We sell small science gifts online, and we want a solar-powered toy grasshopper that sits in a palm. In direct sun it should wake and skitter about a smooth table by itself. Under the shadow of a hand it should stop. It shows children that light alone can do work, so there must be nothing to charge, wind or replace. It need not steer.

It should read at once as a grasshopper, bright green, with six legs, lively eyes and long feelers.

It travels by ordinary parcel post and must run straight out of its pack, with no assembly by the customer. A toy that arrives bent or dead comes straight back to us. After that it is picked up by its edges and legs, dropped from tables and left on hot windowsills. It is used dry.

| Need | Target or limit |
|---|---|
| Yearly volume | 200,000 |
| Size as it stands, feelers aside | 50 mm long, 30 mm wide, 26 mm high at most |
| Mass | 6 g at most |
| Electrical rating in full sun (1,000 W/m²) | 0.55 V, 0.03 W |
| Start | Unaided in full sun |
| Stop | Within 2 s of being shaded |
| Thumb pushing sideways on an edge of the solar surface | 10 N, nothing comes loose |
| Sideways pinch at the end of any leg | 1 N, no lasting bend |
| Drop onto a hard floor | 1 m, still runs |
| Heat behind glass | 60 °C |
| Safety | Toy standards of the EU and US, for ages over 3 years |

---

**What one spoonful of power has to do**

The toy has 0.03 W at 0.55 V, so 55 mA. At the 6 g limit it weighs 0.059 N. To move without steering, it only has to unload its feet many times a second. The handling loads are far larger than the driving loads: 10 N on the solar surface and 1 N at a foot. The drive therefore decides friction and mass, and handling decides the joints.

**Shaking instead of walking**

Geared, stepping legs would look good, but they need a gear train, cranks and bearings inside a 26 mm high toy, and each adds friction to a motor that has almost no torque. Nothing in the brief asks for a gait. An off-centre weight on the motor shaft needs no further moving parts, so I shake the toy along on springy legs.

A capacitor or rechargeable cell would carry it through shade, but it has to stop within 2 s. The panel feeds the motor directly, with no switch or circuit.

**One cell, and a motor wound for it**

0.55 V is one silicon cell. Several small cells in series would suit a commoner motor, but a finger over one of them throttles the whole string. I use a stock potted panel, 30 x 18 mm, with one cell of 26 x 12 mm. At about 32 mA/cm², its 3.1 cm² gives 100 mA shorted, nearly twice the running current.

The motor is a 6 x 12 mm coreless type, wound to 2.5 ohm and 0.43 mN m/A. At 9,000 rpm (942 rad/s) it needs 942 x 0.00043 + 0.055 x 2.5 = 0.54 V, which matches the cell. Stalled, it gives 0.43 x 0.1 = 0.043 mN m.

**The weight: enough shake, not too much friction**

The weight is a half cylinder of 2.4 mm radius, 2.5 mm long, with a 1 mm radius hub. In sintered steel its unbalance is 2/3 x (2.4³ - 1³) x 2.5 x 0.007 = 0.15 g mm. At 942 rad/s that pulls with 0.13 N, 2.3 times the weight of a 6 g toy, so the feet slip and hop.

Tungsten alloy would shake harder. But the weight overhangs, so the two bushes together carry about 2.1 times its pull. With a friction coefficient of 0.1 on a 0.4 mm shaft radius, steel costs 0.1 x 2.1 x 0.13 x 0.4 = 0.011 mN m. Tungsten, 2.4 times as dense, costs 0.026 at the same speed, more than the 0.024 mN m that 55 mA gives. Steel it is. Lifting the steel weight from rest takes only 0.0015 mN m.

**A trunk under the panel**

The panel is the insect's back and sets the scale. Across the trunk, the motor and its shaft would take 12 + 4.5 = 16.5 mm, far wider than a slim 10 mm body. Lengthwise they lie in a trough, with the weight in an open pocket under the tail and about half a millimetre to spare beside it.

The body is ABS, injection moulded: it softens only above about 80 °C, takes colour and is tough enough for clips. Flank walls are about 1 mm. I want a plain two-plate mould without slides, so every undercut needs an opening through which the mould steel can reach it:

- Two pairs of clips hold the motor, each with a window below it. They overhang the can by 0.3 mm a side as it passes and stay spread by 0.1 mm. One pair of ribs grips it 0.06 mm tight a side.
- Three cross slots in the keel form the undersides of the tabs that hold down the head's peg. They also look like an insect's segments.
- The weight's pocket lets steel reach the underside of the tail lip.

**Six thin legs that survive a pinch**

The worst foot is a rear one: the middle of its toe lies 22.7 mm out and 14.6 mm below the root. A 1 N pinch gives at most √(22.7² + 14.6²) = 27 N mm there. An ABS leg at 40 MPa would have to be 1.9 mm thick with nothing in hand, too thick for an insect. Hard-drawn 301 stainless wire of 0.7 mm sees 27 / 0.0337 = 800 MPa, against a yield near 1,500 MPa.

Each leg is bent in one plane, so left and right are the same piece. The upright root is pressed into a 0.65 mm hole, which grips 3.8 mm of it. The root alone could turn, so the thigh lies in a slot that closes from 1 mm to the wire's own 0.7 mm, with a drop of glue in the mouth.

A bare 0.7 mm wire end slips into the 1.02 x 1.15 mm slot of the sharp-point gauge and fails, so an arc melts the end of each toe into a 1.5 mm ball. The ball enters the slot by only 0.75 - √(0.75² - 0.51²) = 0.20 mm, and the gauge feels nothing above 0.38 mm. The heat softens the wire beside the ball, but a 1 N pinch is mild there: 3 mm away it gives 3 / 0.0337 = 89 MPa, and even soft 301 bears 200 MPa.

The toy stands 6 degrees nose down on its front and rear feet. The middle feet hang about 3.5 mm clear, so the weight always rests on the same four springs.

**Holding the panel without a frame**

A moulded frame would make the back wider than the panel and add weight. Instead the panel is glued to the rim and the tops of the leg bosses. The tail lip overlaps it by 1.8 mm and a tab on the head by 2 mm, both with 0.35 mm above the resin, because poured resin varies in height. A 7.4 mm square of 1 mm foam tape under the panel drops between the rims, centres it and presses on the motor.

**Face, eyes and feelers**

The head is a separate ABS moulding, because its tab has to slide over the panel's front edge after the panel is in. A 9 mm peg runs into the keel and is glued. Bought 5 mm wiggle eyes stick on flats on the cheeks; their loose pupils rattle with the shaking. The feelers are one length of 0.45 mm nylon line, doubled through two holes. They leave about 75 mm free on each side and give way in the pack.

**Wires and the order of building**

The motor's two 0.6 mm leads wind once round the front of the trough for slack, and end at solder pads in the hollow shoulders behind the head.

1. Press and glue the legs, with the body on its back.
2. Lower the motor and snap it in.
3. Solder the leads and stick on the foam.
4. Glue the rim, tuck the panel under the lip and swing it down.
5. Thread and glue the feelers, then push on and glue the head.
6. Stick on the eyes, level the feet and run the toy under a lamp.

Once glued, it is not serviceable. Only a bent leg can be put right, by hand.

**Check against the brief**

| Target | Verdict |
|---|---|
| 200,000 a year | Met for the mouldings: one cavity each at a 45 s cycle needs 2,500 of the year's 8,760 hours. The 1.2 million legs and the assembly are still to be timed |
| 50 x 30 x 26 mm | Met: about 46 x 28 x 23 mm |
| 6 g | Met by estimate: 5 g from volumes; to be weighed |
| 0.55 V, 0.03 W | To be tested: 0.55 x 0.055 = 0.03 W, if the winding comes as specified |
| Starts in full sun | To be tested: brush friction is the unknown. Travel across a table is unproven too; if the toy only hops on the spot, the rake of the legs must change |
| Stops within 2 s | To be tested: nothing stores energy except the rotor, but skylight under the hand still gives some current, which must be too weak to keep the motor turning |
| 10 N on the panel | To be tested: about 92 mm² of glue sees 0.11 MPa on average, and more from a push near a corner |
| 1 N at a foot | Wire met at 800 MPa. Grip in the body to be tested: it must hold 23 N mm of twist |
| Parcel post | Not shown: no pack is drawn yet. It must hold the trunk and keep loads off the legs |
| 1 m drop | To be tested, bent legs included |
| 60 °C | To be tested: the clips and press fits will relax, which leaves the foam and glue to hold motor and legs. If the motor works loose, it needs glue as well |
| Toy standards | To be tested, wire ends above all: the toe balls clear the sharp-point gauge by sum (0.20 mm against 0.38 mm), but a leg pulled out would bare its root. Before release the root must be shown to survive the standards' pull test, or be locked in |

The legs are the weak spot. They begin to yield at about 2 N, which a fall can exceed. That stays open: if the toy won't run on bent legs, they need thicker wire. The open belly lets fluff reach the weight; should it jam, the pocket needs a cover. The head's chin is solid, nearly 4 mm deep, so it may sink and it sets the cooling time; deeper hollows on each side of the peg's root would ease both.

design.py (build123d, millimetres) builds the pieces and their assembly, and ends with product, the parts list, where each made piece names the folder of its shop programs. Its other words: bodies: what moves as one, the first standing still; joins: how the copies of a body hold; joints: a tree, each at 0 in the pose drawn; flexible: thin and springy; cables: drawn only; order: each copy with the way it comes from, and how far; show: about six seconds of the product at work; slack: loose by nature, but captive; flexes: a piece that bends as the hinge; in_place: wound, tied or threaded where it sits; limbs: a latch, tab or flap that bends as part of its piece; yearly: how many are made in a year; spec: the ratings, loads, sizes and flows of such a product; turn: leaves its place by turning; drives: what moves each axis.

FILE: design.py
"""Solar grasshopper: a solar panel feeds a vibration motor, which shakes the toy along on six wire legs."""
import math
from bisect import bisect
from functools import cache
from itertools import accumulate

from build123d import *


# Trunk frame: x runs from the panel's front edge to the tail, z = 0 is the panel's underside.
DRAFT, SEAT_DRAFT, WALL, BLEND = 1, 0.6, 1, 0.3
LOW = (Align.CENTER, Align.CENTER, Align.MIN)

# Solar panel, a stock 30 x 18 epoxy-potted type
PANEL_L, PANEL_W, BOARD_T = 30, 18, 0.8
CELL_X, CELL_L, CELL_W, CELL_T = 1.5, 26, 12, 0.2
FINGERS, FINGER_PITCH, FINGER_W, GRID_T = 8, 1.5, 0.14, 0.03
RIBBON_X, RIBBON_L, RIBBON_W, RIBBON_T = 2, 16, 1, 0.1
RESIN_H, RESIN_EDGE = 1.5, 0.05
PANEL_PLAY = 0.35  # under lip and tab: room for the scatter of board (0.1), resin (0.2) and moulding (0.05)
PANEL_TILT = 5  # as it is tucked under the lip
LEAD_PAD_X, LEAD_PAD_Y, LEAD_D = 2.2, 5.2, 0.6
TERMINAL_D, TERMINAL_H = 2, 0.5  # the two tinned pads on the panel's back
SLACK_X, SLACK_Z, SLACK_R, SLACK_PITCH = 9.3, -2.4, 1.7, 5.8  # the leads' slack, wound once round the trough
PAD_X, PAD_T, PAD_CORNER = 19.2, 1, 0.5
PAD_SIZE = 7.4  # so that it drops between the rims and centres the panel

# Motor, a standard 0612 coreless vibration type: 6 x 12 over the cap, sold with its weight on
MOTOR_D, MOTOR_L, CAP_T = 6, 12, 0.6
MOTOR_X, MOTOR_Z = 24.3, -3.7  # middle of the face that the shaft leaves
SHAFT_D, SHAFT_OUT = 0.8, 4.5
CAN_T, TUBE_D, TUBE_L, BUSH_D, BUSH_L = 0.25, 1.9, 8, 1.5, 1.2
MAGNET_D, MAGNET_L, COIL_D, COIL_T, HUB_T, COMMUTATOR_D, COMMUTATOR_L = 4.2, 6.8, 5.1, 0.3, 0.9, 1.3, 1.5
SPIGOT_L, BRUSH_D, POST_D, POST_OUT, END_PLAY, BUSH_PLAY = 1.8, 0.2, 0.6, 1.7, 0.05, 0.03
WEIGHT_R, WEIGHT_HUB_R, WEIGHT_L, WEIGHT_GAP = 2.4, 1, 2.5, 2
WEIGHT_TIGHT, STAKE_DEPTH, STAKE_L = 0.02, 0.1, 1.5  # the motor's maker presses the weight on and stakes its hub
WEIGHT_ANGLE = -25  # at rest, from straight up

# Body. Rows: x, half width, keel, crown, fullness below and above the waist
WAIST_Z = -0.8
RIM_Z = 0  # the panel lies on the rim and on the tops of the bosses
NECK_X, TAIL_X = -0.3, 30.2  # the panel lies between these faces
BODY_ROWS = [
    (-1, 4.7, -8.6, 3.2, 2.0, 2.2),
    (3, 4.8, -8.8, 3.2, 2.1, 2.2),
    (8, 4.9, -9.1, 3.2, 2.1, 2.2),
    (12, 5.0, -9.1, 3.2, 2.2, 2.2),
    (13.8, 5.0, -8.7, 3.2, 2.2, 2.2),
    (15.3, 5.0, -7.2, 3.2, 2.6, 2.2),
    (17.5, 5.0, -6.0, 3.2, 3.2, 2.2),
    (22, 4.9, -4.9, 3.2, 3.5, 2.2),
    (26, 4.6, -3.9, 3.5, 3.4, 2.3),
    (28, 4.3, -3.4, 3.5, 3.0, 2.3),
    (30.2, 3.8, -3.0, 2.8, 2.6, 2.3),
    (32.5, 2.9, -2.5, 1.5, 2.3, 2.1),
    (34, 1.8, -1.9, 0.4, 2.1, 2.0),
    (34.9, 0.8, -1.3, -0.3, 2.0, 2.0),
    (35.2, 0.25, -1.0, -0.6, 2.0, 2.0),
]
TROUGH_ROWS = [
    (0, 3.7, -6.8, 3, 2.2, 4),
    (8.5, 3.9, -6.9, 3, 2.2, 4),
    (11, 3.95, -7.8, 3, 2.1, 4),
    (13, 4.0, -7.7, 3, 2.1, 4),
    (14.6, 4.0, -6.0, 3, 2.3, 4),
    (16.5, 4.0, -4.0, 3, 2.8, 4),
    (19, 4.0, -3.3, 3, 3, 4),
    (25, 3.7, -2.9, 3, 3, 4),
]
CRADLE_X, CRADLE_TOP, CRADLE_LEAN = 13, -1.2, 5
BED_PLAY, BED_END_PLAY = 0.06, 0.15  # beside the 0612 motor's can, and along it
CLIP_GRIP, RIB_GRIP = 0.1, 0.06  # a side: the seated can holds the clips spread and squeezes the ribs by this much
REAR_WALL_X, REAR_WALL_LEAN, SHAFT_NOTCH_W = 25.5, 2, 1.8
SHAFT_NOTCH_Z = -5.7  # centre of its round end; it runs deep so that the clips can spread
POCKET_HALF = (3.1, 2.7)  # the opening that the weight swings in, at the rear wall and at the tail
POCKET_CORNER = 0.4  # to bear a knock
LIP_X, LIP_W, LIP_EDGE, LIP_SLOPE = 28.2, 4, 0.4, 20
DIMPLE_AT, DIMPLE_D, DIMPLE_SLOPE = (31.5, 0, 1.95), 2, 30  # the floor of the round mark on top of the tail
SHOULDER_X, SHOULDER_Y, SHOULDER_Z, SHOULDER_R, SHOULDER_TOP = 2.15, 5.2, -0.7, 2.3, -0.3
BOSS_ROOT_Y, BOSS_Y, BOSS_FOOT_Z, BOSS_CORNER, BOSS_EDGE = 2, 5.8, -6.8, 0.9, 0.5
REAR_BOSS_Y = 6.1  # a little proud of the others, to leave a full wall beside its slot
BOSSES = [(3.3, 3.7, 5.8, 7, BOSS_Y), (7, 8.3, 10.6, 10.9, BOSS_Y), (12.2, 13.3, 15.9, 16.3, REAR_BOSS_Y)]  # x at root, face, face, root; y of the face
COLUMN_R = 1.2  # columns round the leg roots
RIB_X, RIB_PITCH, RIB_W, RIB_TOP, CLIP_Y, WINDOW_Z = 16.9, 3, 1.1, -1.05, 2.7, -3.7
SLOT_X, SLOT_PITCH, SLOTS, SLOT_L, SLOT_W, SLOT_CORNER = 1.75, 3.1, 3, 1.6, 3.2, 0.2
TAB_L, TAB_GAP, FRONT_WALL, NECK_NOTCH_W = 1.2, 1.3, 1.2, 3
STOP_Z, STOP_T = -5.3, 1.2  # the rib that the motor's cap stops on

# Head. Rows as for the body
NOSE_Z = -1.1
HEAD_ROWS = [
    (-7, 0.3, -1.45, -0.8, 2.0, 2.0),
    (-6.75, 1.3, -2.7, 0.1, 2.0, 2.2),
    (-5.9, 2.6, -4.5, 1.3, 1.9, 2.6),
    (-4.7, 3.6, -6.1, 2.2, 1.9, 3.0),
    (-3.2, 4.3, -7.4, 2.8, 1.9, 3.4),
    (-1.7, 4.65, -8.2, 3.05, 2.0, 3.6),
    (NECK_X, 4.8, -8.6, 3.1, 2.0, 3.7),
    (1, 4.8, -8.7, 3.1, 2.0, 3.7),
    (2.4, 4.7, -8.7, 3.05, 2.0, 3.7),
]
HEAD_ROOM_ROWS = [
    (-5.5, 1.45, -1.8, 0.1, 2.6, 2.6),
    (-4.6, 2.0, -3.0, 0.8, 2.6, 2.8),
    (-3.2, 2.6, -4.1, 1.5, 2.6, 3.2),
    (-1.7, 3.1, -4.6, 1.75, 2.6, 3.6),
    (0.2, 3.5, -4.8, 1.9, 2.6, 3.6),
]
BROW_TAB_X, BROW_TAB_W = 2, 3.7
PEG_L, PEG_W, PEG_Z, PEG_CORNER = 9, 2.4, (-7.4, -5.8), 0.4
PEG_PLAY, LEAD_IN = 0.1, 0.3
EYE_AT, EYE_YAW, EYE_DIP = (-3.4, 3.85, -1.4), 22, 4
EYE_D, EYE_BACK_T, DOME_D, DOME_H, DOME_R, DOME_T, PUPIL_D = 5.2, 0.4, 4.4, 2.4, 1.7, 0.15, 1.8

# Feelers: one length of filament, doubled through the face
FEELER_D, FEELER_Y, FEELER_Z, FEELER_ROOT_X = 0.45, 0.95, -0.7, -7.5
FEELER_HOLE_D, FEELER_SEAT_X, FEELER_LOOP_X = 0.6, -6.2, -5.2
# Each curl is a run of arcs: roll about the filament, radius, angle
LEFT_CURL = [(-42, 30, 34), (-41, 10, 42), (-6, 8, 71), (59, 34, 22), (0, 78, 12), (-3, 38, 17)]
RIGHT_CURL = [(35, 76, 3), (17, 12, 88), (-9, 14, 60), (37, 25, 25), (26, 29, 37), (-34, 6, 67)]

# Legs: flat forms of hard-drawn wire, so that left and right are alike
WIRE_D, BEND_R, FOOT_L, WIRE_CHAMFER = 0.7, 1, 2.6, 0.1
TOE_D = 1.5  # the ball melted on the end of each toe, too broad for the slot of the sharp-point gauge
THIGH_Z = -5.3
ROOT_L, ROOT_HOLE_D = 5, 0.65  # the root is pressed up into its boss until the thigh meets the roof of its slot
LEG_SLOT_L, LEG_SLOT_MOUTH = 2.8, 1  # the slot closes from this mouth to the wire's size, and keeps the thigh from turning
LEG_ROOTS = {"front": (5.3, 3.8, 153), "middle": (8.9, 3.8, 35), "rear": (14.1, 4.3, 19)}  # x, y, heading of the thigh from +x
LEGS = {"front": (11.2, 10.1, 9), "middle": (10.7, 10.1, 18), "rear": (14.2, 15.7, 22)}  # thigh, shin, rake of the shin

LEG_FLEX, FEELER_FLEX, PUPIL_SWING, BEATS = 0.8, 2, 50, 22

HANDS = {"left": -1, "right": 1}
SIDES = tuple(HANDS.values())
SLOT_XS = [SLOT_X + k * SLOT_PITCH for k in range(SLOTS)]
CLIP_XS = [RIB_X + RIB_PITCH, RIB_X + 2 * RIB_PITCH]
CAN_L, CAP_X = MOTOR_L - CAP_T, MOTOR_X - MOTOR_L
BED_R, BED_Z = MOTOR_D / 2 + BED_PLAY, MOTOR_Z + BED_PLAY  # the can lies on the bed's floor
UNDER = -10  # clear of the keel


def tan(degrees):
    return math.tan(math.radians(degrees))


def section(x, half, keel, crown, below, above, waist):
    """A rounded outline across x, widest at the waist; both halves lean in from there, for draft."""
    edges = []
    for high, power in ((crown - waist, above), (keel - waist, below)):
        lean = 1.5 * tan(DRAFT) * abs(high)
        fine = []
        for k in range(401):
            across, rise = math.cos(k * math.pi / 400), math.sin(k * math.pi / 400) ** (2 / power) if 0 < k < 400 else 0
            fine.append(Vector(x, (half - lean * rise) * math.copysign(abs(across) ** (2 / power), across), waist + high * rise))
        run = [0, *accumulate((b - a).length for a, b in zip(fine, fine[1:]))]
        spots = [(bisect(run, s := run[-1] * k / 12) - 1, s) for k in range(1, 12)]
        points = [fine[0], *(fine[i] + (fine[i + 1] - fine[i]) * ((s - run[i]) / (run[i + 1] - run[i])) for i, s in spots), fine[-1]]
        ways = [Vector(0, -lean, way * high).normalized() * (run[-1] / 12) for way in (1, -1)]
        edges.append(Edge.make_spline(points, ways, parameters=list(range(13)), scale=False))
    return Face(Wire(edges))


def sections(rows, count, waist=WAIST_Z):
    """Sections at even steps, on curves that pass through the rows and never overshoot them."""
    steps = [math.hypot(b[0] - a[0], max(abs(v - u) for u, v in zip(a[1:4], b[1:4]))) for a, b in zip(rows, rows[1:])]
    rates = [[(v - u) / h for u, v in zip(a, b)] for a, b, h in zip(rows, rows[1:], steps)]
    slopes = [rates[0], *([2 * p * q / (p + q) if p * q > 0 else 0 for p, q in zip(a, b)] for a, b in zip(rates, rates[1:])), rates[-1]]
    faces = []
    for i in range(count):
        s, k = i * sum(steps) / (count - 1), 0
        while k < len(steps) - 1 and s > steps[k]:
            s, k = s - steps[k], k + 1
        t, h = s / steps[k], steps[k]
        blend = ((1 + 2 * t) * (1 - t) ** 2, t * (1 - t) ** 2 * h, t * t * (3 - 2 * t), t * t * (t - 1) * h)
        row = [sum(w * v for w, v in zip(blend, column)) for column in zip(rows[k], slopes[k], rows[k + 1], slopes[k + 1])]
        faces.append(section(*row, waist))
    return faces


def u_section(x, centre, radius, top, lean):
    """A U across x, round about the height of centre, whose sides open upward."""
    y, z = radius * math.cos(math.radians(lean)), centre - radius * math.sin(math.radians(lean))
    mouth = y + (top - z) * tan(lean)
    with BuildSketch(Plane.YZ.offset(x)) as u:
        with BuildLine():
            Polyline((-y, z), (-mouth, top), (mouth, top), (y, z))
            ThreePointArc((y, z), (0, centre - radius), (-y, z))
        make_face()
    return u.sketch


def leaning(x, lean, z=0):
    """A cross plane through x at height z that faces the tail, its top leaning that way."""
    return Plane((x, 0, z), x_dir=(0, 1, 0), z_dir=(1, 0, -tan(lean)))


def leg_plane(kind, side):
    """A leg's place: the origin is where root and thigh meet, and x runs along the thigh."""
    x, y, heading = LEG_ROOTS[kind]
    return Plane((x, side * y, THIGH_Z), x_dir=Vector(1, 0, 0).rotate(Axis.Z, side * heading), z_dir=(0, 0, 1))


def eye_plane(side):
    """The flat on a cheek: z points outward and y upward."""
    yaw = math.radians(EYE_YAW)
    normal = Vector(-math.sin(yaw), side * math.cos(yaw), -tan(EYE_DIP))
    return Plane((EYE_AT[0], side * EYE_AT[1], EYE_AT[2]), x_dir=Vector(0, 0, 1).cross(normal), z_dir=normal)


def resin_height(x, y=0):
    """The poured coat is a pillow: full in the middle, rounding off to the board's edge."""
    along, across = 1 - abs(2 * x / PANEL_L - 1) ** 7, 1 - abs(2 * y / PANEL_W) ** 5
    return BOARD_T + RESIN_EDGE + (RESIN_H - RESIN_EDGE) * along * across


def shoulder(radius, top):
    """The bowl behind the head on the right flank; its hollow takes a lead and its solder joint."""
    with BuildPart() as bowl:
        with BuildSketch(Plane((SHOULDER_X, 0, SHOULDER_Z))):
            with BuildLine():
                Polyline((radius, SHOULDER_Y), (radius, BOSS_ROOT_Y), (0, BOSS_ROOT_Y), (0, SHOULDER_Y + radius))
                RadiusArc((0, SHOULDER_Y + radius), (radius, SHOULDER_Y), radius)
            make_face()
        revolve(axis=Axis((SHOULDER_X, 0, SHOULDER_Z), (0, 1, 0)), revolution_arc=180)
        extrude(bowl.faces().filter_by(Plane.XY), top - SHOULDER_Z, dir=(0, 0, 1))
    return bowl.part


def boss(root_a, face_a, face_b, root_b, face_y):
    """An upright leg boss on the right flank; its sides spread toward the hull."""
    with BuildPart() as post:
        with BuildSketch(Plane.XY.offset(RIM_Z)) as plan:
            Polygon((root_a, BOSS_ROOT_Y), (root_b, BOSS_ROOT_Y), (face_b, face_y), (face_a, face_y), align=None)
            fillet(plan.vertices().group_by(Axis.Y)[-1], BOSS_CORNER)
        extrude(plan.sketch, RIM_Z - BOSS_FOOT_Z, dir=(0, 0, -1), taper=DRAFT)
        fillet([e for e in post.edges().group_by(Axis.Z)[0] if e.center().Y > BOSS_ROOT_Y + BOSS_EDGE], BOSS_EDGE)
    return post.part


def belly_slots():
    """Three cross slots in the keel, which reach up to the tabs over the head's peg."""
    with BuildPart() as slots:
        with BuildSketch(Plane.XY.offset(PEG_Z[1] + PEG_PLAY)):
            with Locations(*((x, 0) for x in SLOT_XS)):
                RectangleRounded(SLOT_L, SLOT_W, SLOT_CORNER)
        extrude(amount=UNDER - PEG_Z[1], taper=-DRAFT)
    return slots.part


@cache
def body_skin():
    """The body's outside: hull with tail and lip, motor cradle, leg bosses and shoulders."""
    with BuildPart() as cradle:
        extrude(u_section(CRADLE_X, MOTOR_Z, MOTOR_D / 2 + WALL, CRADLE_TOP, CRADLE_LEAN), REAR_WALL_X - CRADLE_X, dir=(1, 0, 0))
        split(bisect_by=leaning(REAR_WALL_X, REAR_WALL_LEAN, RIM_Z), keep=Keep.BOTTOM)
    with BuildPart() as deck:
        with BuildSketch(Plane.XY.offset(RIM_Z)):
            with Locations((TAIL_X, 0)):
                Rectangle(TAIL_X + 3, PANEL_W, align=(Align.MAX, Align.CENTER))
                Rectangle(TAIL_X - LIP_X, LIP_W, align=(Align.MAX, Align.CENTER), mode=Mode.SUBTRACT)
        extrude(amount=5, taper=-DRAFT)
    bosses, bowl = [boss(*sizes) for sizes in BOSSES], shoulder(SHOULDER_R, SHOULDER_TOP)
    with BuildPart() as skin:
        loft(sections(BODY_ROWS, 44))
        add(cradle.part)
        fillet([e for e in skin.edges(Select.NEW) if e.center().X < MOTOR_X], BLEND)
        add(deck.part, mode=Mode.SUBTRACT)
        fillet(skin.edges().filter_by_position(Axis.X, LIP_X - 0.1, LIP_X + 0.1).sort_by(Axis.Z)[-1], LIP_EDGE)
        fillet([e for e in skin.edges() if e.center().Z > resin_height(LIP_X) and abs(abs(e.center().Y) - LIP_W / 2) < 0.1 and e.center().X < TAIL_X], BLEND)
        for post in (*bosses, *(post.mirror(Plane.XZ) for post in bosses)):
            add(post)
            fillet([e for e in skin.edges(Select.NEW) if e.center().Z < RIM_Z - 0.01], BLEND)
        add([bowl, bowl.mirror(Plane.XZ)])
        with BuildSketch(Plane(DIMPLE_AT, z_dir=(tan(DIMPLE_SLOPE), 0, 1))):
            Circle(DIMPLE_D / 2)
        extrude(amount=WALL, dir=(0, 0, 1), mode=Mode.SUBTRACT)
        add(belly_slots(), mode=Mode.SUBTRACT)
        fillet([e for e in skin.edges(Select.NEW) if e.center().Z < PEG_Z[0]], BLEND)
        split(bisect_by=leaning(NECK_X, -SEAT_DRAFT), keep=Keep.TOP)
    return skin.part


@cache
def body_room():
    """The trough, open at the top, less the columns, ribs and tabs that stand in it."""
    with BuildPart() as fittings:
        with BuildSketch(Plane.XY.offset(RIM_Z)):
            with Locations(*((x, side * y) for x, y, _ in LEG_ROOTS.values() for side in SIDES)):
                Circle(COLUMN_R)
        extrude(amount=UNDER, taper=-DRAFT)
        with BuildSketch(Plane.XY.offset(PEG_Z[1] + PEG_PLAY + WALL)):
            with Locations(*((x - SLOT_L / 2, side * (TAB_GAP + SLOT_W) / 2) for x in SLOT_XS for side in SIDES)):
                Rectangle(TAB_L, SLOT_W, align=(Align.MIN, Align.CENTER))
        extrude(amount=-2 * WALL - 0.5)
        with BuildSketch(Plane.XZ) as stop:
            with Locations((CAP_X - BED_END_PLAY, STOP_Z)):
                Rectangle(STOP_T, STOP_Z - UNDER, align=Align.MAX)
            chamfer(stop.vertices().group_by(Axis.Y)[-1].sort_by(Axis.X)[-1], 2 * LEAD_IN)
        extrude(amount=BOSS_Y, both=True)
        for x, reach, foot in ((RIB_X, MOTOR_D / 2 - RIB_GRIP, UNDER), *((x, CLIP_Y, WINDOW_Z) for x in CLIP_XS)):
            with BuildSketch(Plane.YZ.offset(x)):
                Polygon((reach, foot), (BOSS_Y, foot), (BOSS_Y, RIB_TOP), (reach + 0.4, RIB_TOP), (reach, RIB_TOP - 1), align=None)
                mirror(about=Plane.YZ)
            extrude(amount=RIB_W / 2, both=True)
    with BuildPart() as keelway:
        with BuildSketch(Plane.XY.offset(PEG_Z[0] - PEG_PLAY)):
            with Locations((NECK_X + PEG_L / 2, 0)):
                Rectangle(PEG_L + 2 * WALL, PEG_W + 2 * PEG_PLAY)
        extrude(amount=PEG_Z[1] - PEG_Z[0] + 2 * PEG_PLAY)
        with BuildSketch(Plane.XY.offset(PEG_Z[1] - LEAD_IN)):
            with Locations((NECK_X + LEAD_IN, 0)):
                Rectangle(2 * FRONT_WALL, NECK_NOTCH_W)
        extrude(amount=-PEG_Z[1] + WALL, taper=-DRAFT)
    with BuildPart() as room:
        loft(sections(TROUGH_ROWS, 26))
        split(bisect_by=leaning(NECK_X + FRONT_WALL, -DRAFT), keep=Keep.TOP)
        extrude(u_section(CAP_X - WALL / 2, BED_Z, BED_R, WALL, CRADLE_LEAN), MOTOR_X - CAP_X + WALL, dir=(1, 0, 0))
        split(bisect_by=leaning(MOTOR_X, DRAFT, BED_Z - BED_R), keep=Keep.BOTTOM)
        extrude(u_section(MOTOR_X - WALL / 2, SHAFT_NOTCH_Z, SHAFT_NOTCH_W / 2, WALL, REAR_WALL_LEAN), REAR_WALL_X - MOTOR_X + WALL, dir=(1, 0, 0))
        hollow = shoulder(SHOULDER_R - WALL, WALL / 2)
        add([hollow, hollow.mirror(Plane.XZ)])
        add(fittings.part, mode=Mode.SUBTRACT)
        add(keelway.part)
        with Locations(*(leg_plane(kind, side) for kind in LEGS for side in SIDES)):
            Cylinder(ROOT_HOLE_D / 2, WALL - THIGH_Z, align=LOW)
    return room.part


def leg_slot():
    """The slot under a boss, in its leg's plane: a funnel that closes on the thigh, with a roof that the thigh stops on."""
    wire, roof, foot, depth = WIRE_D / 2, BEND_R + 0.1, BOSS_FOOT_Z - THIGH_Z + 0.1, UNDER - THIGH_Z
    mouth = [(z, LEG_SLOT_MOUTH + 2 * (foot - z) * tan(DRAFT)) for z in (depth, foot)]
    throat = [(z, WIRE_D - 2 * z * tan(SEAT_DRAFT)) for z in (-wire, roof)]
    with BuildPart() as slot:
        for z, width in mouth + throat:
            with BuildSketch(Plane.XY.offset(z)):
                SlotCenterPoint((LEG_SLOT_L / 2, 0), (-0.05, 0), width)
        loft(ruled=True)
        with BuildSketch(Plane.XZ):
            Polygon((BEND_R, wire), (2 * LEG_SLOT_L, wire), (2 * LEG_SLOT_L, 2 * roof), (wire - roof, 2 * roof), align=None)
        extrude(amount=WALL, both=True, mode=Mode.SUBTRACT)
    return slot.part


@cache
def body_openings():
    """What is open from below: weight pocket, clip windows, belly slots and leg slots."""
    lip_z, barb_z = resin_height(LIP_X) + PANEL_PLAY, MOTOR_Z + math.sqrt((MOTOR_D / 2 - CLIP_GRIP) ** 2 - CLIP_Y**2)
    with BuildPart() as openings:
        with BuildSketch(Plane.XY.offset(RIM_Z)) as pocket:
            Polygon((REAR_WALL_X, -POCKET_HALF[0]), (TAIL_X, -POCKET_HALF[1]), (TAIL_X, POCKET_HALF[1]), (REAR_WALL_X, POCKET_HALF[0]), align=None)
            fillet(pocket.vertices(), POCKET_CORNER)
        extrude(amount=UNDER, taper=-REAR_WALL_LEAN)
        with BuildSketch(Plane.XZ):
            Polygon((LIP_X - LEAD_IN, RIM_Z), (TAIL_X, RIM_Z), (TAIL_X, lip_z - (TAIL_X - LIP_X) * tan(LIP_SLOPE)), (LIP_X, lip_z), (LIP_X - LEAD_IN, lip_z), align=None)
        extrude(amount=LIP_W / 2 + LEAD_IN, both=True)
        for x in CLIP_XS:
            with BuildSketch(Plane.YZ.offset(x)):
                Polygon((CLIP_Y - 0.1, UNDER), (BOSS_Y, UNDER), (BOSS_Y, WINDOW_Z), (CLIP_Y + 0.5, WINDOW_Z), (CLIP_Y, barb_z), align=None)
                mirror(about=Plane.YZ)
            extrude(amount=RIB_W / 2, both=True)
        add(belly_slots())
        with Locations(*(leg_plane(kind, side) for kind in LEGS for side in SIDES)):
            add(leg_slot())
    return openings.part


def make_body():
    with BuildPart() as body:
        add(body_skin())
        add(body_room(), mode=Mode.SUBTRACT)
        add(body_openings(), mode=Mode.SUBTRACT)
    return body.part


@cache
def head_skin():
    """The face with a flat on each cheek, the tab that traps the panel, and the peg that slides into the keel."""
    tab_l, tab_z = BROW_TAB_X - NECK_X, resin_height(BROW_TAB_X) + PANEL_PLAY
    with BuildPart() as nape:
        with Locations((NECK_X, 0, 0)):
            Box(PEG_L, PANEL_W, -2 * UNDER, align=(Align.MIN, Align.CENTER, Align.CENTER))
        with BuildSketch(Plane.YZ.offset(NECK_X)):
            with Locations((0, tab_z - tab_l * tan(DRAFT))):
                Rectangle(BROW_TAB_W, 3 * WALL, align=(Align.CENTER, Align.MIN))
        extrude(amount=tab_l, taper=DRAFT, mode=Mode.SUBTRACT)
    with BuildPart() as skin:
        loft(sections(HEAD_ROWS, 26, NOSE_Z))
        add(nape.part, mode=Mode.SUBTRACT)
        fillet(skin.faces().sort_by(Axis.X)[-1].edges().sort_by(Axis.Z)[-1], BLEND)
        fillet(skin.edges().filter_by_position(Axis.X, NECK_X - 0.01, NECK_X + 0.01).filter_by(GeomType.BSPLINE), BLEND)
        for side in SIDES:
            split(bisect_by=eye_plane(side), keep=Keep.BOTTOM)
        with BuildSketch(Plane.YZ.offset(NECK_X)):
            with Locations((0, sum(PEG_Z) / 2)):
                RectangleRounded(PEG_W, PEG_Z[1] - PEG_Z[0], PEG_CORNER)
        extrude(amount=PEG_L, taper=SEAT_DRAFT)
        chamfer(skin.faces().sort_by(Axis.X)[-1].edges(), LEAD_IN - 0.05)
    return skin.part


@cache
def head_room():
    """The hollow of the head and the two feeler holes."""
    with BuildPart() as room:
        loft(sections(HEAD_ROOM_ROWS, 9))
        with BuildSketch(Plane.YZ.offset(FEELER_LOOP_X)):
            with Locations(*((side * FEELER_Y, FEELER_Z) for side in SIDES)):
                Circle(FEELER_HOLE_D / 2)
        extrude(amount=FEELER_ROOT_X - FEELER_LOOP_X)
    return room.part


def make_head():
    with BuildPart() as head:
        add(head_skin())
        add(head_room(), mode=Mode.SUBTRACT)
    return head.part


def leg_corners(kind):
    """Top of the root, hip, knee, ankle and toe, in the leg's plane."""
    thigh, shin, rake = LEGS[kind]
    reach, drop = thigh + shin * math.sin(math.radians(rake)), shin * math.cos(math.radians(rake))
    return [(0, 0, ROOT_L), (0, 0, 0), (thigh, 0, 0), (reach, 0, -drop), (reach + FOOT_L, 0, -drop)]


def wire_leg(kind):
    with BuildPart() as leg:
        with BuildLine() as path:
            FilletPolyline(*leg_corners(kind), radius=BEND_R)
        with BuildSketch(Plane.XY.offset(ROOT_L)):
            Circle(WIRE_D / 2)
        sweep(path=path.wire())
        chamfer(leg.faces().filter_by(GeomType.PLANE).edges(), WIRE_CHAMFER)
        with Locations(leg_corners(kind)[-1]):
            Sphere(TOE_D / 2)
    return leg.part


def make_front_leg():
    return wire_leg("front")


def make_middle_leg():
    return wire_leg("middle")


def make_rear_leg():
    return wire_leg("rear")


def curl_arcs(side, curl):
    """Start, middle and end of each arc of a feeler."""
    at, ahead, toward = Vector(FEELER_ROOT_X, side * FEELER_Y, FEELER_Z), Vector(-1, 0, 0), Vector(0, 0, 1)
    for roll, radius, angle in curl:
        toward = toward.rotate(Axis((0, 0, 0), ahead), roll)
        centre, pivot = at + toward * radius, Axis((0, 0, 0), ahead.cross(toward))
        arc = [centre - toward.rotate(pivot, angle * share) * radius for share in (0, 0.5, 1)]
        at, ahead, toward = arc[-1], ahead.rotate(pivot, angle), toward.rotate(pivot, angle)
        yield arc


def make_feelers():
    with BuildPart() as feelers:
        with BuildLine() as path:
            for side, curl in zip(SIDES, (LEFT_CURL, RIGHT_CURL)):
                Line((FEELER_LOOP_X, side * FEELER_Y, FEELER_Z), (FEELER_ROOT_X, side * FEELER_Y, FEELER_Z))
                for arc in curl_arcs(side, curl):
                    ThreePointArc(*arc)
            ThreePointArc((FEELER_LOOP_X, -FEELER_Y, FEELER_Z), (FEELER_LOOP_X + FEELER_Y, 0, FEELER_Z), (FEELER_LOOP_X, FEELER_Y, FEELER_Z))
        line = path.wire()
        with BuildSketch(Plane(line @ 0, z_dir=line % 0)):
            Circle(FEELER_D / 2)
        sweep(path=line)
    return feelers.part


def make_eye_back():
    with BuildPart() as back:
        Cylinder(EYE_D / 2, EYE_BACK_T, align=LOW)
    return back.part


def make_eye_dome():
    with BuildPart() as dome:
        for inset, mode in ((0, Mode.ADD), (DOME_T, Mode.SUBTRACT)):
            with BuildSketch(Plane.XZ) as half:
                Rectangle(DOME_D / 2 - inset, DOME_H - inset, align=Align.MIN)
                fillet(half.vertices().group_by(Axis.X)[-1].sort_by(Axis.Y)[-1], DOME_R - inset)
                if mode == Mode.ADD:
                    Rectangle(EYE_D / 2, DOME_T, align=Align.MIN)
            revolve(axis=Axis.Z, mode=mode)
    return dome.part


def make_pupil():
    with BuildPart() as pupil:
        Sphere(PUPIL_D / 2)
    return pupil.part


def make_panel_board():
    with BuildPart() as board:
        Box(PANEL_L, PANEL_W, BOARD_T, align=(Align.MIN, Align.CENTER, Align.MIN))
    return board.part


def make_panel_terminal():
    """A tinned pad on the panel's back, with the solder that holds its lead."""
    with BuildPart() as terminal:
        Cylinder(TERMINAL_D / 2, TERMINAL_H, align=(Align.CENTER, Align.CENTER, Align.MAX))
        fillet(terminal.edges().sort_by(Axis.Z)[0], TERMINAL_H - 0.1)
    return terminal.part


@cache
def make_solar_cell():
    with BuildPart() as cell:
        with Locations((CELL_X + CELL_L / 2, 0, BOARD_T)):
            Box(CELL_L, CELL_W, CELL_T, align=LOW)
    return cell.part


@cache
def make_cell_electrode():
    """The cell's front contact, its minus pole: collector fingers that run into a bus bar."""
    length = CELL_X + CELL_L - RIBBON_X - 0.5
    with BuildPart() as electrode:
        with BuildSketch(Plane.XY.offset(BOARD_T + CELL_T)):
            with Locations((RIBBON_X, 0)):
                Rectangle(RIBBON_W, CELL_W)
                with GridLocations(0, FINGER_PITCH, 1, FINGERS):
                    Rectangle(length, FINGER_W, align=(Align.MIN, Align.CENTER))
        extrude(amount=GRID_T)
    return electrode.part


@cache
def make_ribbon():
    """Tabbing ribbon: it lies on the bus bar and steps down to a land at each end."""
    half = [(CELL_W / 2 + 0.5, BOARD_T + CELL_T + GRID_T), (CELL_W / 2 + 1, BOARD_T), (RIBBON_L / 2, BOARD_T)]
    under = [(-y, z) for y, z in half[::-1]] + half
    with BuildPart() as ribbon:
        with BuildSketch(Plane.YZ.offset(RIBBON_X)):
            Polygon(*under, *((y, z + RIBBON_T) for y, z in under[::-1]), align=None)
        extrude(amount=RIBBON_W / 2, both=True)
    return ribbon.part


def make_resin_coat():
    slices = []
    for x in range(PANEL_L + 1):
        crown = Edge.make_spline([Vector(x, y, resin_height(x, y)) for y in range(-PANEL_W // 2, PANEL_W // 2 + 1)], parameters=list(range(PANEL_W + 1)))
        corners = [crown @ 1, Vector(x, PANEL_W / 2, BOARD_T), Vector(x, -PANEL_W / 2, BOARD_T), crown @ 0]
        slices.append(Face(Wire([crown, *(Edge.make_line(a, b) for a, b in zip(corners, corners[1:]))])))
    with BuildPart() as coat:
        loft(slices)
        for embedded in (make_solar_cell(), make_cell_electrode(), make_ribbon()):
            add(embedded, mode=Mode.SUBTRACT)
    return coat.part


def make_pad():
    with BuildPart() as pad:
        with BuildSketch():
            RectangleRounded(PAD_SIZE, PAD_SIZE, PAD_CORNER)
        extrude(amount=PAD_T)
    return pad.part


# The motor's parts: z runs along the shaft, from the face that it leaves.
HUB_Z = -TUBE_L - END_PLAY - HUB_T
BRUSH_Z = HUB_Z - COMMUTATOR_L / 2 - 0.2
CAP_FLOOR_Z = HUB_Z - COMMUTATOR_L - 0.4
POST_AT = Vector(-POST_OUT, (COMMUTATOR_D + BRUSH_D) / 2)


def ring(outer, inner, bottom, top):
    with BuildPart() as tube:
        with BuildSketch(Plane.XY.offset(bottom)):
            Circle(outer / 2)
            if inner:
                Circle(inner / 2, mode=Mode.SUBTRACT)
        extrude(amount=top - bottom)
    return tube.part


def make_motor_case():
    """A drawn can with the bearing tube inside it."""
    with BuildPart() as case:
        add(ring(MOTOR_D, BUSH_D, -CAN_L, 0))
        fillet(case.edges().group_by(Axis.Z)[-1].sort_by(SortBy.RADIUS)[-1], CAN_T)
        add(ring(MOTOR_D - 2 * CAN_T, TUBE_D, -CAN_L, -CAN_T), mode=Mode.SUBTRACT)
        add(ring(TUBE_D + CAN_T, 0, -CAN_L, -TUBE_L), mode=Mode.SUBTRACT)
    return case.part


def make_motor_magnet():
    return ring(MAGNET_D, TUBE_D, -MAGNET_L - 3 * CAN_T, -3 * CAN_T)


def make_motor_bush():
    return ring(BUSH_D, SHAFT_D + BUSH_PLAY, -BUSH_L, 0)


def make_motor_cap():
    """The end cap: it carries the brushes and takes the shaft's end thrust."""
    with BuildPart() as cap:
        add(ring(MOTOR_D, 0, -MOTOR_L, -CAN_L))
        add(ring(MOTOR_D - 2 * CAN_T, 0, -CAN_L, CAP_FLOOR_Z))
        add(ring(MOTOR_D - 2 * CAN_T, COIL_D - COIL_T, CAP_FLOOR_Z, SPIGOT_L - CAN_L))
        with Locations(Plane.XY.offset(-CAN_L)), Locations(POST_AT, -POST_AT):
            Hole(POST_D / 2)
    return cap.part


def make_motor_brush():
    """A terminal post through the cap, and a wire that bears on the commutator."""
    with BuildPart() as brush:
        with Locations((POST_AT.X, POST_AT.Y, -MOTOR_L)):
            Cylinder(POST_D / 2, BRUSH_Z + BRUSH_D + MOTOR_L, align=LOW)
        with BuildSketch(Plane((POST_AT.X, POST_AT.Y, BRUSH_Z), z_dir=(1, 0, 0))):
            Circle(BRUSH_D / 2)
        extrude(amount=POST_OUT + COMMUTATOR_D / 2)
    return brush.part


def make_motor_shaft():
    with BuildPart() as shaft:
        add(ring(SHAFT_D, 0, CAP_FLOOR_Z + END_PLAY, SHAFT_OUT))
        chamfer(shaft.edges().filter_by(GeomType.CIRCLE), WIRE_CHAMFER * 0.8)
    return shaft.part


def make_motor_coil():
    """The ironless winding, a cup, with its hub and commutator."""
    with BuildPart() as coil:
        add(ring(COIL_D, COIL_D - 2 * COIL_T, HUB_Z, -4 * CAN_T))
        add(ring(COIL_D, SHAFT_D, HUB_Z, HUB_Z + HUB_T))
        add(ring(COMMUTATOR_D, SHAFT_D, HUB_Z - COMMUTATOR_L, HUB_Z))
    return coil.part


def make_weight():
    """A half cylinder toward +y, with a hub round the shaft; the stake dents the hub's thin side."""
    with BuildPart() as weight:
        with BuildSketch() as outline:
            Circle(WEIGHT_R)
            split(bisect_by=Plane.ZX)
            Circle(WEIGHT_HUB_R)
            fillet([v for v in outline.vertices() if abs(v.Y) < 0.01], LEAD_IN)
        extrude(amount=WEIGHT_L)
        Hole((SHAFT_D - WEIGHT_TIGHT) / 2)
        with Locations((0, -WEIGHT_HUB_R, WEIGHT_L / 2)):
            Box(2 * WEIGHT_HUB_R, 2 * STAKE_DEPTH, STAKE_L, mode=Mode.SUBTRACT)
    return weight.part


def stance():
    """The toy stands nose down on the balls of its front and rear toes; the middle feet hang free."""
    front, rear = (leg_plane(kind, 1).from_local_coords(leg_corners(kind)[-1]) for kind in ("front", "rear"))
    pitch = math.atan2(front.Z - rear.Z, rear.X - front.X)
    return Pos(0, 0, TOE_D / 2 - front.X * math.sin(pitch) - front.Z * math.cos(pitch)) * Rot(0, -math.degrees(pitch), 0)


TRUNK = stance()
MOTOR = TRUNK * Plane((MOTOR_X, 0, MOTOR_Z), x_dir=(0, 1, 0), z_dir=(1, 0, 0)).location
ROTOR = MOTOR * Rot(0, 0, WEIGHT_ANGLE)
EYES = [TRUNK * eye_plane(side).location for side in SIDES]
PUPIL_AT = Pos(0, DOME_T + PUPIL_D / 2 + 0.05 - DOME_D / 2, EYE_BACK_T + PUPIL_D / 2)


def point(x, y, z):
    """A point of the trunk, as the toy stands."""
    return list((TRUNK * Pos(x, y, z)).position)


def way(x, y, z):
    """A direction of the trunk, as the toy stands."""
    return list(Vector(point(x, y, z)) - TRUNK.position)


def lead(side, start, outlet, finish):
    """From a terminal in the motor's cap, once round the trough from the angle start, and by outlet to its pad in the shoulder."""
    stations = [((CAP_X, side * POST_AT.X, MOTOR_Z + side * POST_AT.Y), (-1, 0, 0))]
    for quarter in range(5):
        turn = math.radians(start + 90 * quarter)
        across, up = SLACK_R * math.sin(turn), SLACK_R * math.cos(turn)
        stations.append(((SLACK_X - SLACK_PITCH * quarter / 4, across, SLACK_Z + up), (-SLACK_PITCH / math.tau, up, -across)))
    stations += [outlet, ((LEAD_PAD_X, side * LEAD_PAD_Y, -LEAD_D / 2), (0, side, 0.1))]
    return {"d": LEAD_D, "finish": finish, "through": [["trunk", point(*at), way(*to)] for at, to in stations]}


def leg_spring(kind, hand):
    """A leg is the toy's spring: its thigh bends a little where it leaves the boss, and the foot lifts."""
    place, toe = leg_plane(kind, HANDS[hand]), leg_corners(kind)[-1]
    return {
        "name": f"{hand} {kind} leg", "of": f"{kind.title()} leg-{list(HANDS).index(hand) + 1}",
        "box": [[LEG_SLOT_L, -TOE_D, toe[2] - TOE_D], [toe[0] + TOE_D, TOE_D, WIRE_D]],
        "at": point(*place.from_local_coords((LEG_SLOT_L, 0, 0))), "axis": way(*-place.y_dir), "range": [0, LEG_FLEX],
    }


def shake(beat):
    swing = (-1) ** beat * (beat < BEATS)
    move = {"motor": 180 * beat, "feelers": FEELER_FLEX * swing}
    for hand, side in HANDS.items():
        move |= {f"{hand} {kind} leg": LEG_FLEX * (swing == side) for kind in LEGS}
        move[f"{hand} pupil"] = PUPIL_SWING * swing
    return {"move": move, "seconds": 0.25, "steady": True}

if __name__ == "__main__":
    front_leg, middle_leg, rear_leg = make_front_leg(), make_middle_leg(), make_rear_leg()
    eye_back, eye_dome, pupil = make_eye_back(), make_eye_dome(), make_pupil()
    bush, brush, terminal = make_motor_bush(), make_motor_brush(), make_panel_terminal()
    assembly = Compound(children=[
        TRUNK * make_body(),  # Body-1
        TRUNK * make_head(),  # Head-1
        *[TRUNK * leg_plane("front", side).location * front_leg for side in SIDES],  # Front leg
        *[TRUNK * leg_plane("middle", side).location * middle_leg for side in SIDES],  # Middle leg
        *[TRUNK * leg_plane("rear", side).location * rear_leg for side in SIDES],  # Rear leg
        TRUNK * make_feelers(),  # Feelers-1
        *[eye * eye_back for eye in EYES],  # Eye back
        *[eye * Pos(0, 0, EYE_BACK_T) * eye_dome for eye in EYES],  # Eye dome
        *[eye * PUPIL_AT * pupil for eye in EYES],  # Pupil
        TRUNK * make_panel_board(),  # Panel board-1
        *[TRUNK * Pos(LEAD_PAD_X, side * LEAD_PAD_Y, 0) * terminal for side in SIDES],  # Panel terminal
        TRUNK * make_solar_cell(),  # Solar cell-1
        TRUNK * make_cell_electrode(),  # Cell electrode-1
        TRUNK * make_ribbon(),  # Ribbon-1
        TRUNK * make_resin_coat(),  # Resin coat-1
        TRUNK * Pos(PAD_X, 0, -PAD_T) * make_pad(),  # Pad-1
        MOTOR * make_motor_case(),  # Motor case-1
        MOTOR * make_motor_magnet(),  # Motor magnet-1
        *[MOTOR * Pos(0, 0, z) * bush for z in (0, BUSH_L - TUBE_L)],  # Motor bush
        MOTOR * make_motor_cap(),  # Motor cap-1
        *[MOTOR * Rot(0, 0, turn) * brush for turn in (0, 180)],  # Motor brush
        ROTOR * make_motor_shaft(),  # Motor shaft-1
        ROTOR * make_motor_coil(),  # Motor coil-1
        ROTOR * Pos(0, 0, WEIGHT_GAP) * make_weight(),  # Weight-1
    ])

GREEN = "#92dc46 plastic"
MOTOR_NAME = "coreless vibration motor 0612 with weight and leads, wound for one solar cell, 0.55 V 0.03 W, 2.5 ohm, 9000 rpm"
PANEL_NAME = "epoxy-potted mini solar panel 30 x 18, one crystalline cell, 0.5 V 0.045 W"
EYE_NAME = "self-adhesive wiggle eye 5 mm"
LEG_COPIES = [f"{kind.title()} leg-{n}" for kind in LEGS for n in (1, 2)]
MOTOR_COPIES = ["Motor case-1", "Motor magnet-1", "Motor bush-1", "Motor bush-2", "Motor cap-1", "Motor brush-1", "Motor brush-2", "Motor shaft-1", "Motor coil-1", "Weight-1"]
PANEL_COPIES = ["Panel board-1", "Panel terminal-1", "Panel terminal-2", "Solar cell-1", "Cell electrode-1", "Ribbon-1", "Resin coat-1"]

product = {
    "name": "Solar grasshopper",
    "yearly": 200000,
    "pieces": {
        "Body": {"folder": "body", "material": "ABS", "finish": GREEN},
        "Head": {"folder": "head", "material": "ABS", "finish": GREEN},
        "Front leg": {"folder": "front_leg", "material": "stainless spring steel 301", "finish": "stainless steel"},
        "Middle leg": {"folder": "middle_leg", "material": "stainless spring steel 301", "finish": "stainless steel"},
        "Rear leg": {"folder": "rear_leg", "material": "stainless spring steel 301", "finish": "stainless steel"},
        "Pad": {"folder": "pad", "material": "foam", "finish": "light grey foam"},
        "Feelers": {"bought": "nylon monofilament line 0.45", "material": "PA6", "finish": "#4fd45a plastic", "grams": 0.03, "flexible": True},
        "Eye back": {"bought": EYE_NAME, "material": "PVC", "finish": "white plastic", "grams": 0.012},
        "Eye dome": {"bought": EYE_NAME, "material": "PVC", "finish": "clear", "grams": 0.008},
        "Pupil": {"bought": EYE_NAME, "material": "PS", "finish": "black plastic", "grams": 0.003},
        "Panel board": {"bought": PANEL_NAME, "material": "phenolic laminate", "finish": "#28120a plastic", "grams": 0.65},
        "Panel terminal": {"bought": PANEL_NAME, "material": "copper", "finish": "tin", "grams": 0.01},
        "Solar cell": {"bought": PANEL_NAME, "material": "silicon", "finish": "#14141f plastic", "grams": 0.15},
        "Cell electrode": {"bought": PANEL_NAME, "material": "silver", "finish": "silver", "grams": 0.01},
        "Ribbon": {"bought": PANEL_NAME, "material": "copper", "finish": "tin", "grams": 0.014},
        "Resin coat": {"bought": PANEL_NAME, "material": "resin", "finish": "clear", "grams": 0.6},
        "Motor case": {"bought": MOTOR_NAME, "material": "steel", "finish": "nickel", "grams": 0.51},
        "Motor magnet": {"bought": MOTOR_NAME, "material": "NdFeB", "finish": "dark steel", "grams": 0.56},
        "Motor bush": {"bought": MOTOR_NAME, "material": "sintered bronze", "finish": "bronze", "grams": 0.01},
        "Motor cap": {"bought": MOTOR_NAME, "material": "PBT-GF30", "finish": "#1878c8 plastic", "grams": 0.06},
        "Motor brush": {"bought": MOTOR_NAME, "material": "phosphor bronze", "finish": "gold", "grams": 0.003},
        "Motor shaft": {"bought": MOTOR_NAME, "material": "stainless steel 420", "finish": "steel", "grams": 0.06},
        "Motor coil": {"bought": MOTOR_NAME, "material": "copper", "finish": "copper", "grams": 0.23},
        "Weight": {"bought": MOTOR_NAME, "material": "sintered steel", "finish": "nickel", "grams": 0.18},
    },
    "bodies": {"trunk": ["Body-1"], "rotor": ["Motor shaft-1", "Motor coil-1", "Weight-1"], "feelers": ["Feelers-1"], "left pupil": ["Pupil-1"], "right pupil": ["Pupil-2"]},
    "joins": [
        *[[leg, "Body-1", "press"] for leg in LEG_COPIES],
        *[[leg, "Body-1", "glue"] for leg in LEG_COPIES],  # a drop in the mouth of each slot sets as a plug under the thigh
        ["Motor case-1", "Body-1", "snap"],  # the four clips bear on the can with about 2 to 6 N each, and press it into its bed
        ["Solar cell-1", "Panel board-1", "solder"],
        ["Resin coat-1", "Panel board-1", "glue"],  # the panel comes potted: the resin bonds to the board as it cures
        ["Panel board-1", "Body-1", "glue"],  # on the rim and the tops of the bosses
        ["Pad-1", "Panel board-1", "glue"],  # foam tape, sticky on both faces and squeezed by 30% on the can's crown
        ["Pad-1", "Motor case-1", "glue"],
        ["Head-1", "Body-1", "glue"],
        ["Feelers-1", "Head-1", "glue"],
        ["Eye back-1", "Head-1", "glue"],
        ["Eye back-2", "Head-1", "glue"],
    ],
    "joints": [
        {"name": "motor", "type": "hinge", "on": "trunk", "moves": "rotor", "at": point(MOTOR_X, 0, MOTOR_Z), "axis": way(1, 0, 0)},
        # The feelers bend any way and all along their length
        {"name": "feelers", "type": "hinge", "on": "trunk", "moves": "feelers", "at": point(FEELER_SEAT_X, 0, FEELER_Z), "axis": [0, 1, 0], "range": [-FEELER_FLEX, FEELER_FLEX], "flexes": "Feelers-1"},
        *[{"name": f"{hand} pupil", "type": "hinge", "on": "trunk", "moves": f"{hand} pupil", "at": point(*eye_plane(side).origin), "axis": way(*eye_plane(side).z_dir), "slack": True}
          for hand, side in HANDS.items()],
    ],
    # The legs spring any way and all along their length
    "limbs": [leg_spring(kind, hand) for kind in LEGS for hand in HANDS],
    # The motor gives 0.43 mN m an ampere: 55 mA running, and the cell's 100 mA at a stall. There is no gearing.
    # At 9000 rpm the weight's 0.15 g mm pulls with 0.13 N, nearly three times what the toy weighs, so the feet hop and slip.
    # The ratings of motor and panel are estimates
    "drives": [{"joint": "motor", "by": ["Motor case-1", "Motor shaft-1"], "rated": 0.00002, "peak": 0.00004, "speed": 54000, "brake": False}],
    # One rail: the solar panel, in full sun 0.6 V open, 0.55 V at the motor's 55 mA, and 100 mA shorted. It feeds the motor directly:
    # the panel's plus terminal, red lead, motor, blue lead, the panel's minus terminal.
    # There is no driver, switch, fuse, brake or sensor; the cell limits its own current, and shading it stops the toy.
    "cables": [
        lead(HANDS["right"], -64, ((LEAD_PAD_X, 0.8, -0.5), (-0.1, 1, 0)), "red plastic"),
        lead(HANDS["left"], 180, ((LEAD_PAD_X, -2.9, -2), (0, -1, 1.4)), "blue plastic"),
    ],
    "order": [
        {"put": ["Body-1"]},
        # With the body on its back, the legs are pressed home and glued from the same side.
        {"put": LEG_COPIES, "from": way(0, 0, -1), "travel": 12},
        # The motor comes down with its weight between rear wall and tail lip, moves back against the wall, and snaps under the clips.
        {"put": MOTOR_COPIES, "path": [way(0, 0, 3), way(-0.7, 0, 0), way(0, 0, 10)]},
        {"group": "panel", "steps": [{"put": PANEL_COPIES}, {"put": ["Pad-1"], "from": way(0, 0, -1), "travel": 5}]},
        # With the leads soldered on, the panel goes under the lip with its front raised, and swings down onto the glued rim; its pad enters between the rims.
        {"put": ["@panel"], "turn": {"at": point(PANEL_L, 0, RIM_Z), "axis": way(0, 1, 0), "angle": PANEL_TILT}, "path": [way(-2.6, 0, 2.6 * tan(PANEL_TILT)), way(0, 0, 10)]},
        {"group": "face", "steps": [{"put": ["Head-1"]}, {"put": ["Feelers-1"], "in_place": "threaded"}]},
        # The head's tab slides over the panel's front edge and traps it.
        {"put": ["@face"], "from": way(-1, 0, 0), "travel": 12},
        *[{"put": [f"Eye back-{n}", f"Eye dome-{n}", f"Pupil-{n}"], "from": way(*eye_plane(side).z_dir), "travel": 5} for n, side in enumerate(SIDES, 1)],
    ],
    "show": [{"light": True, "seconds": 0.5}, *(shake(beat) for beat in range(1, BEATS + 1))],
    # The loads are those of handling: a thumb on the panel's edge, and a pinch at a rear toe.
    "spec": {"grams": 5, "volts": 0.55, "watts": 0.03, "loads": [
        {"on": "Panel board-1", "newtons": 10, "way": way(0, 1, 0), "at": point(PANEL_L / 2, -PANEL_W / 2, BOARD_T / 2)},
        {"on": "Rear leg-1", "newtons": 1, "way": way(0, 1, 0), "at": point(*leg_plane("rear", HANDS["left"]).from_local_coords(leg_corners("rear")[-1]))},
    ]},
}
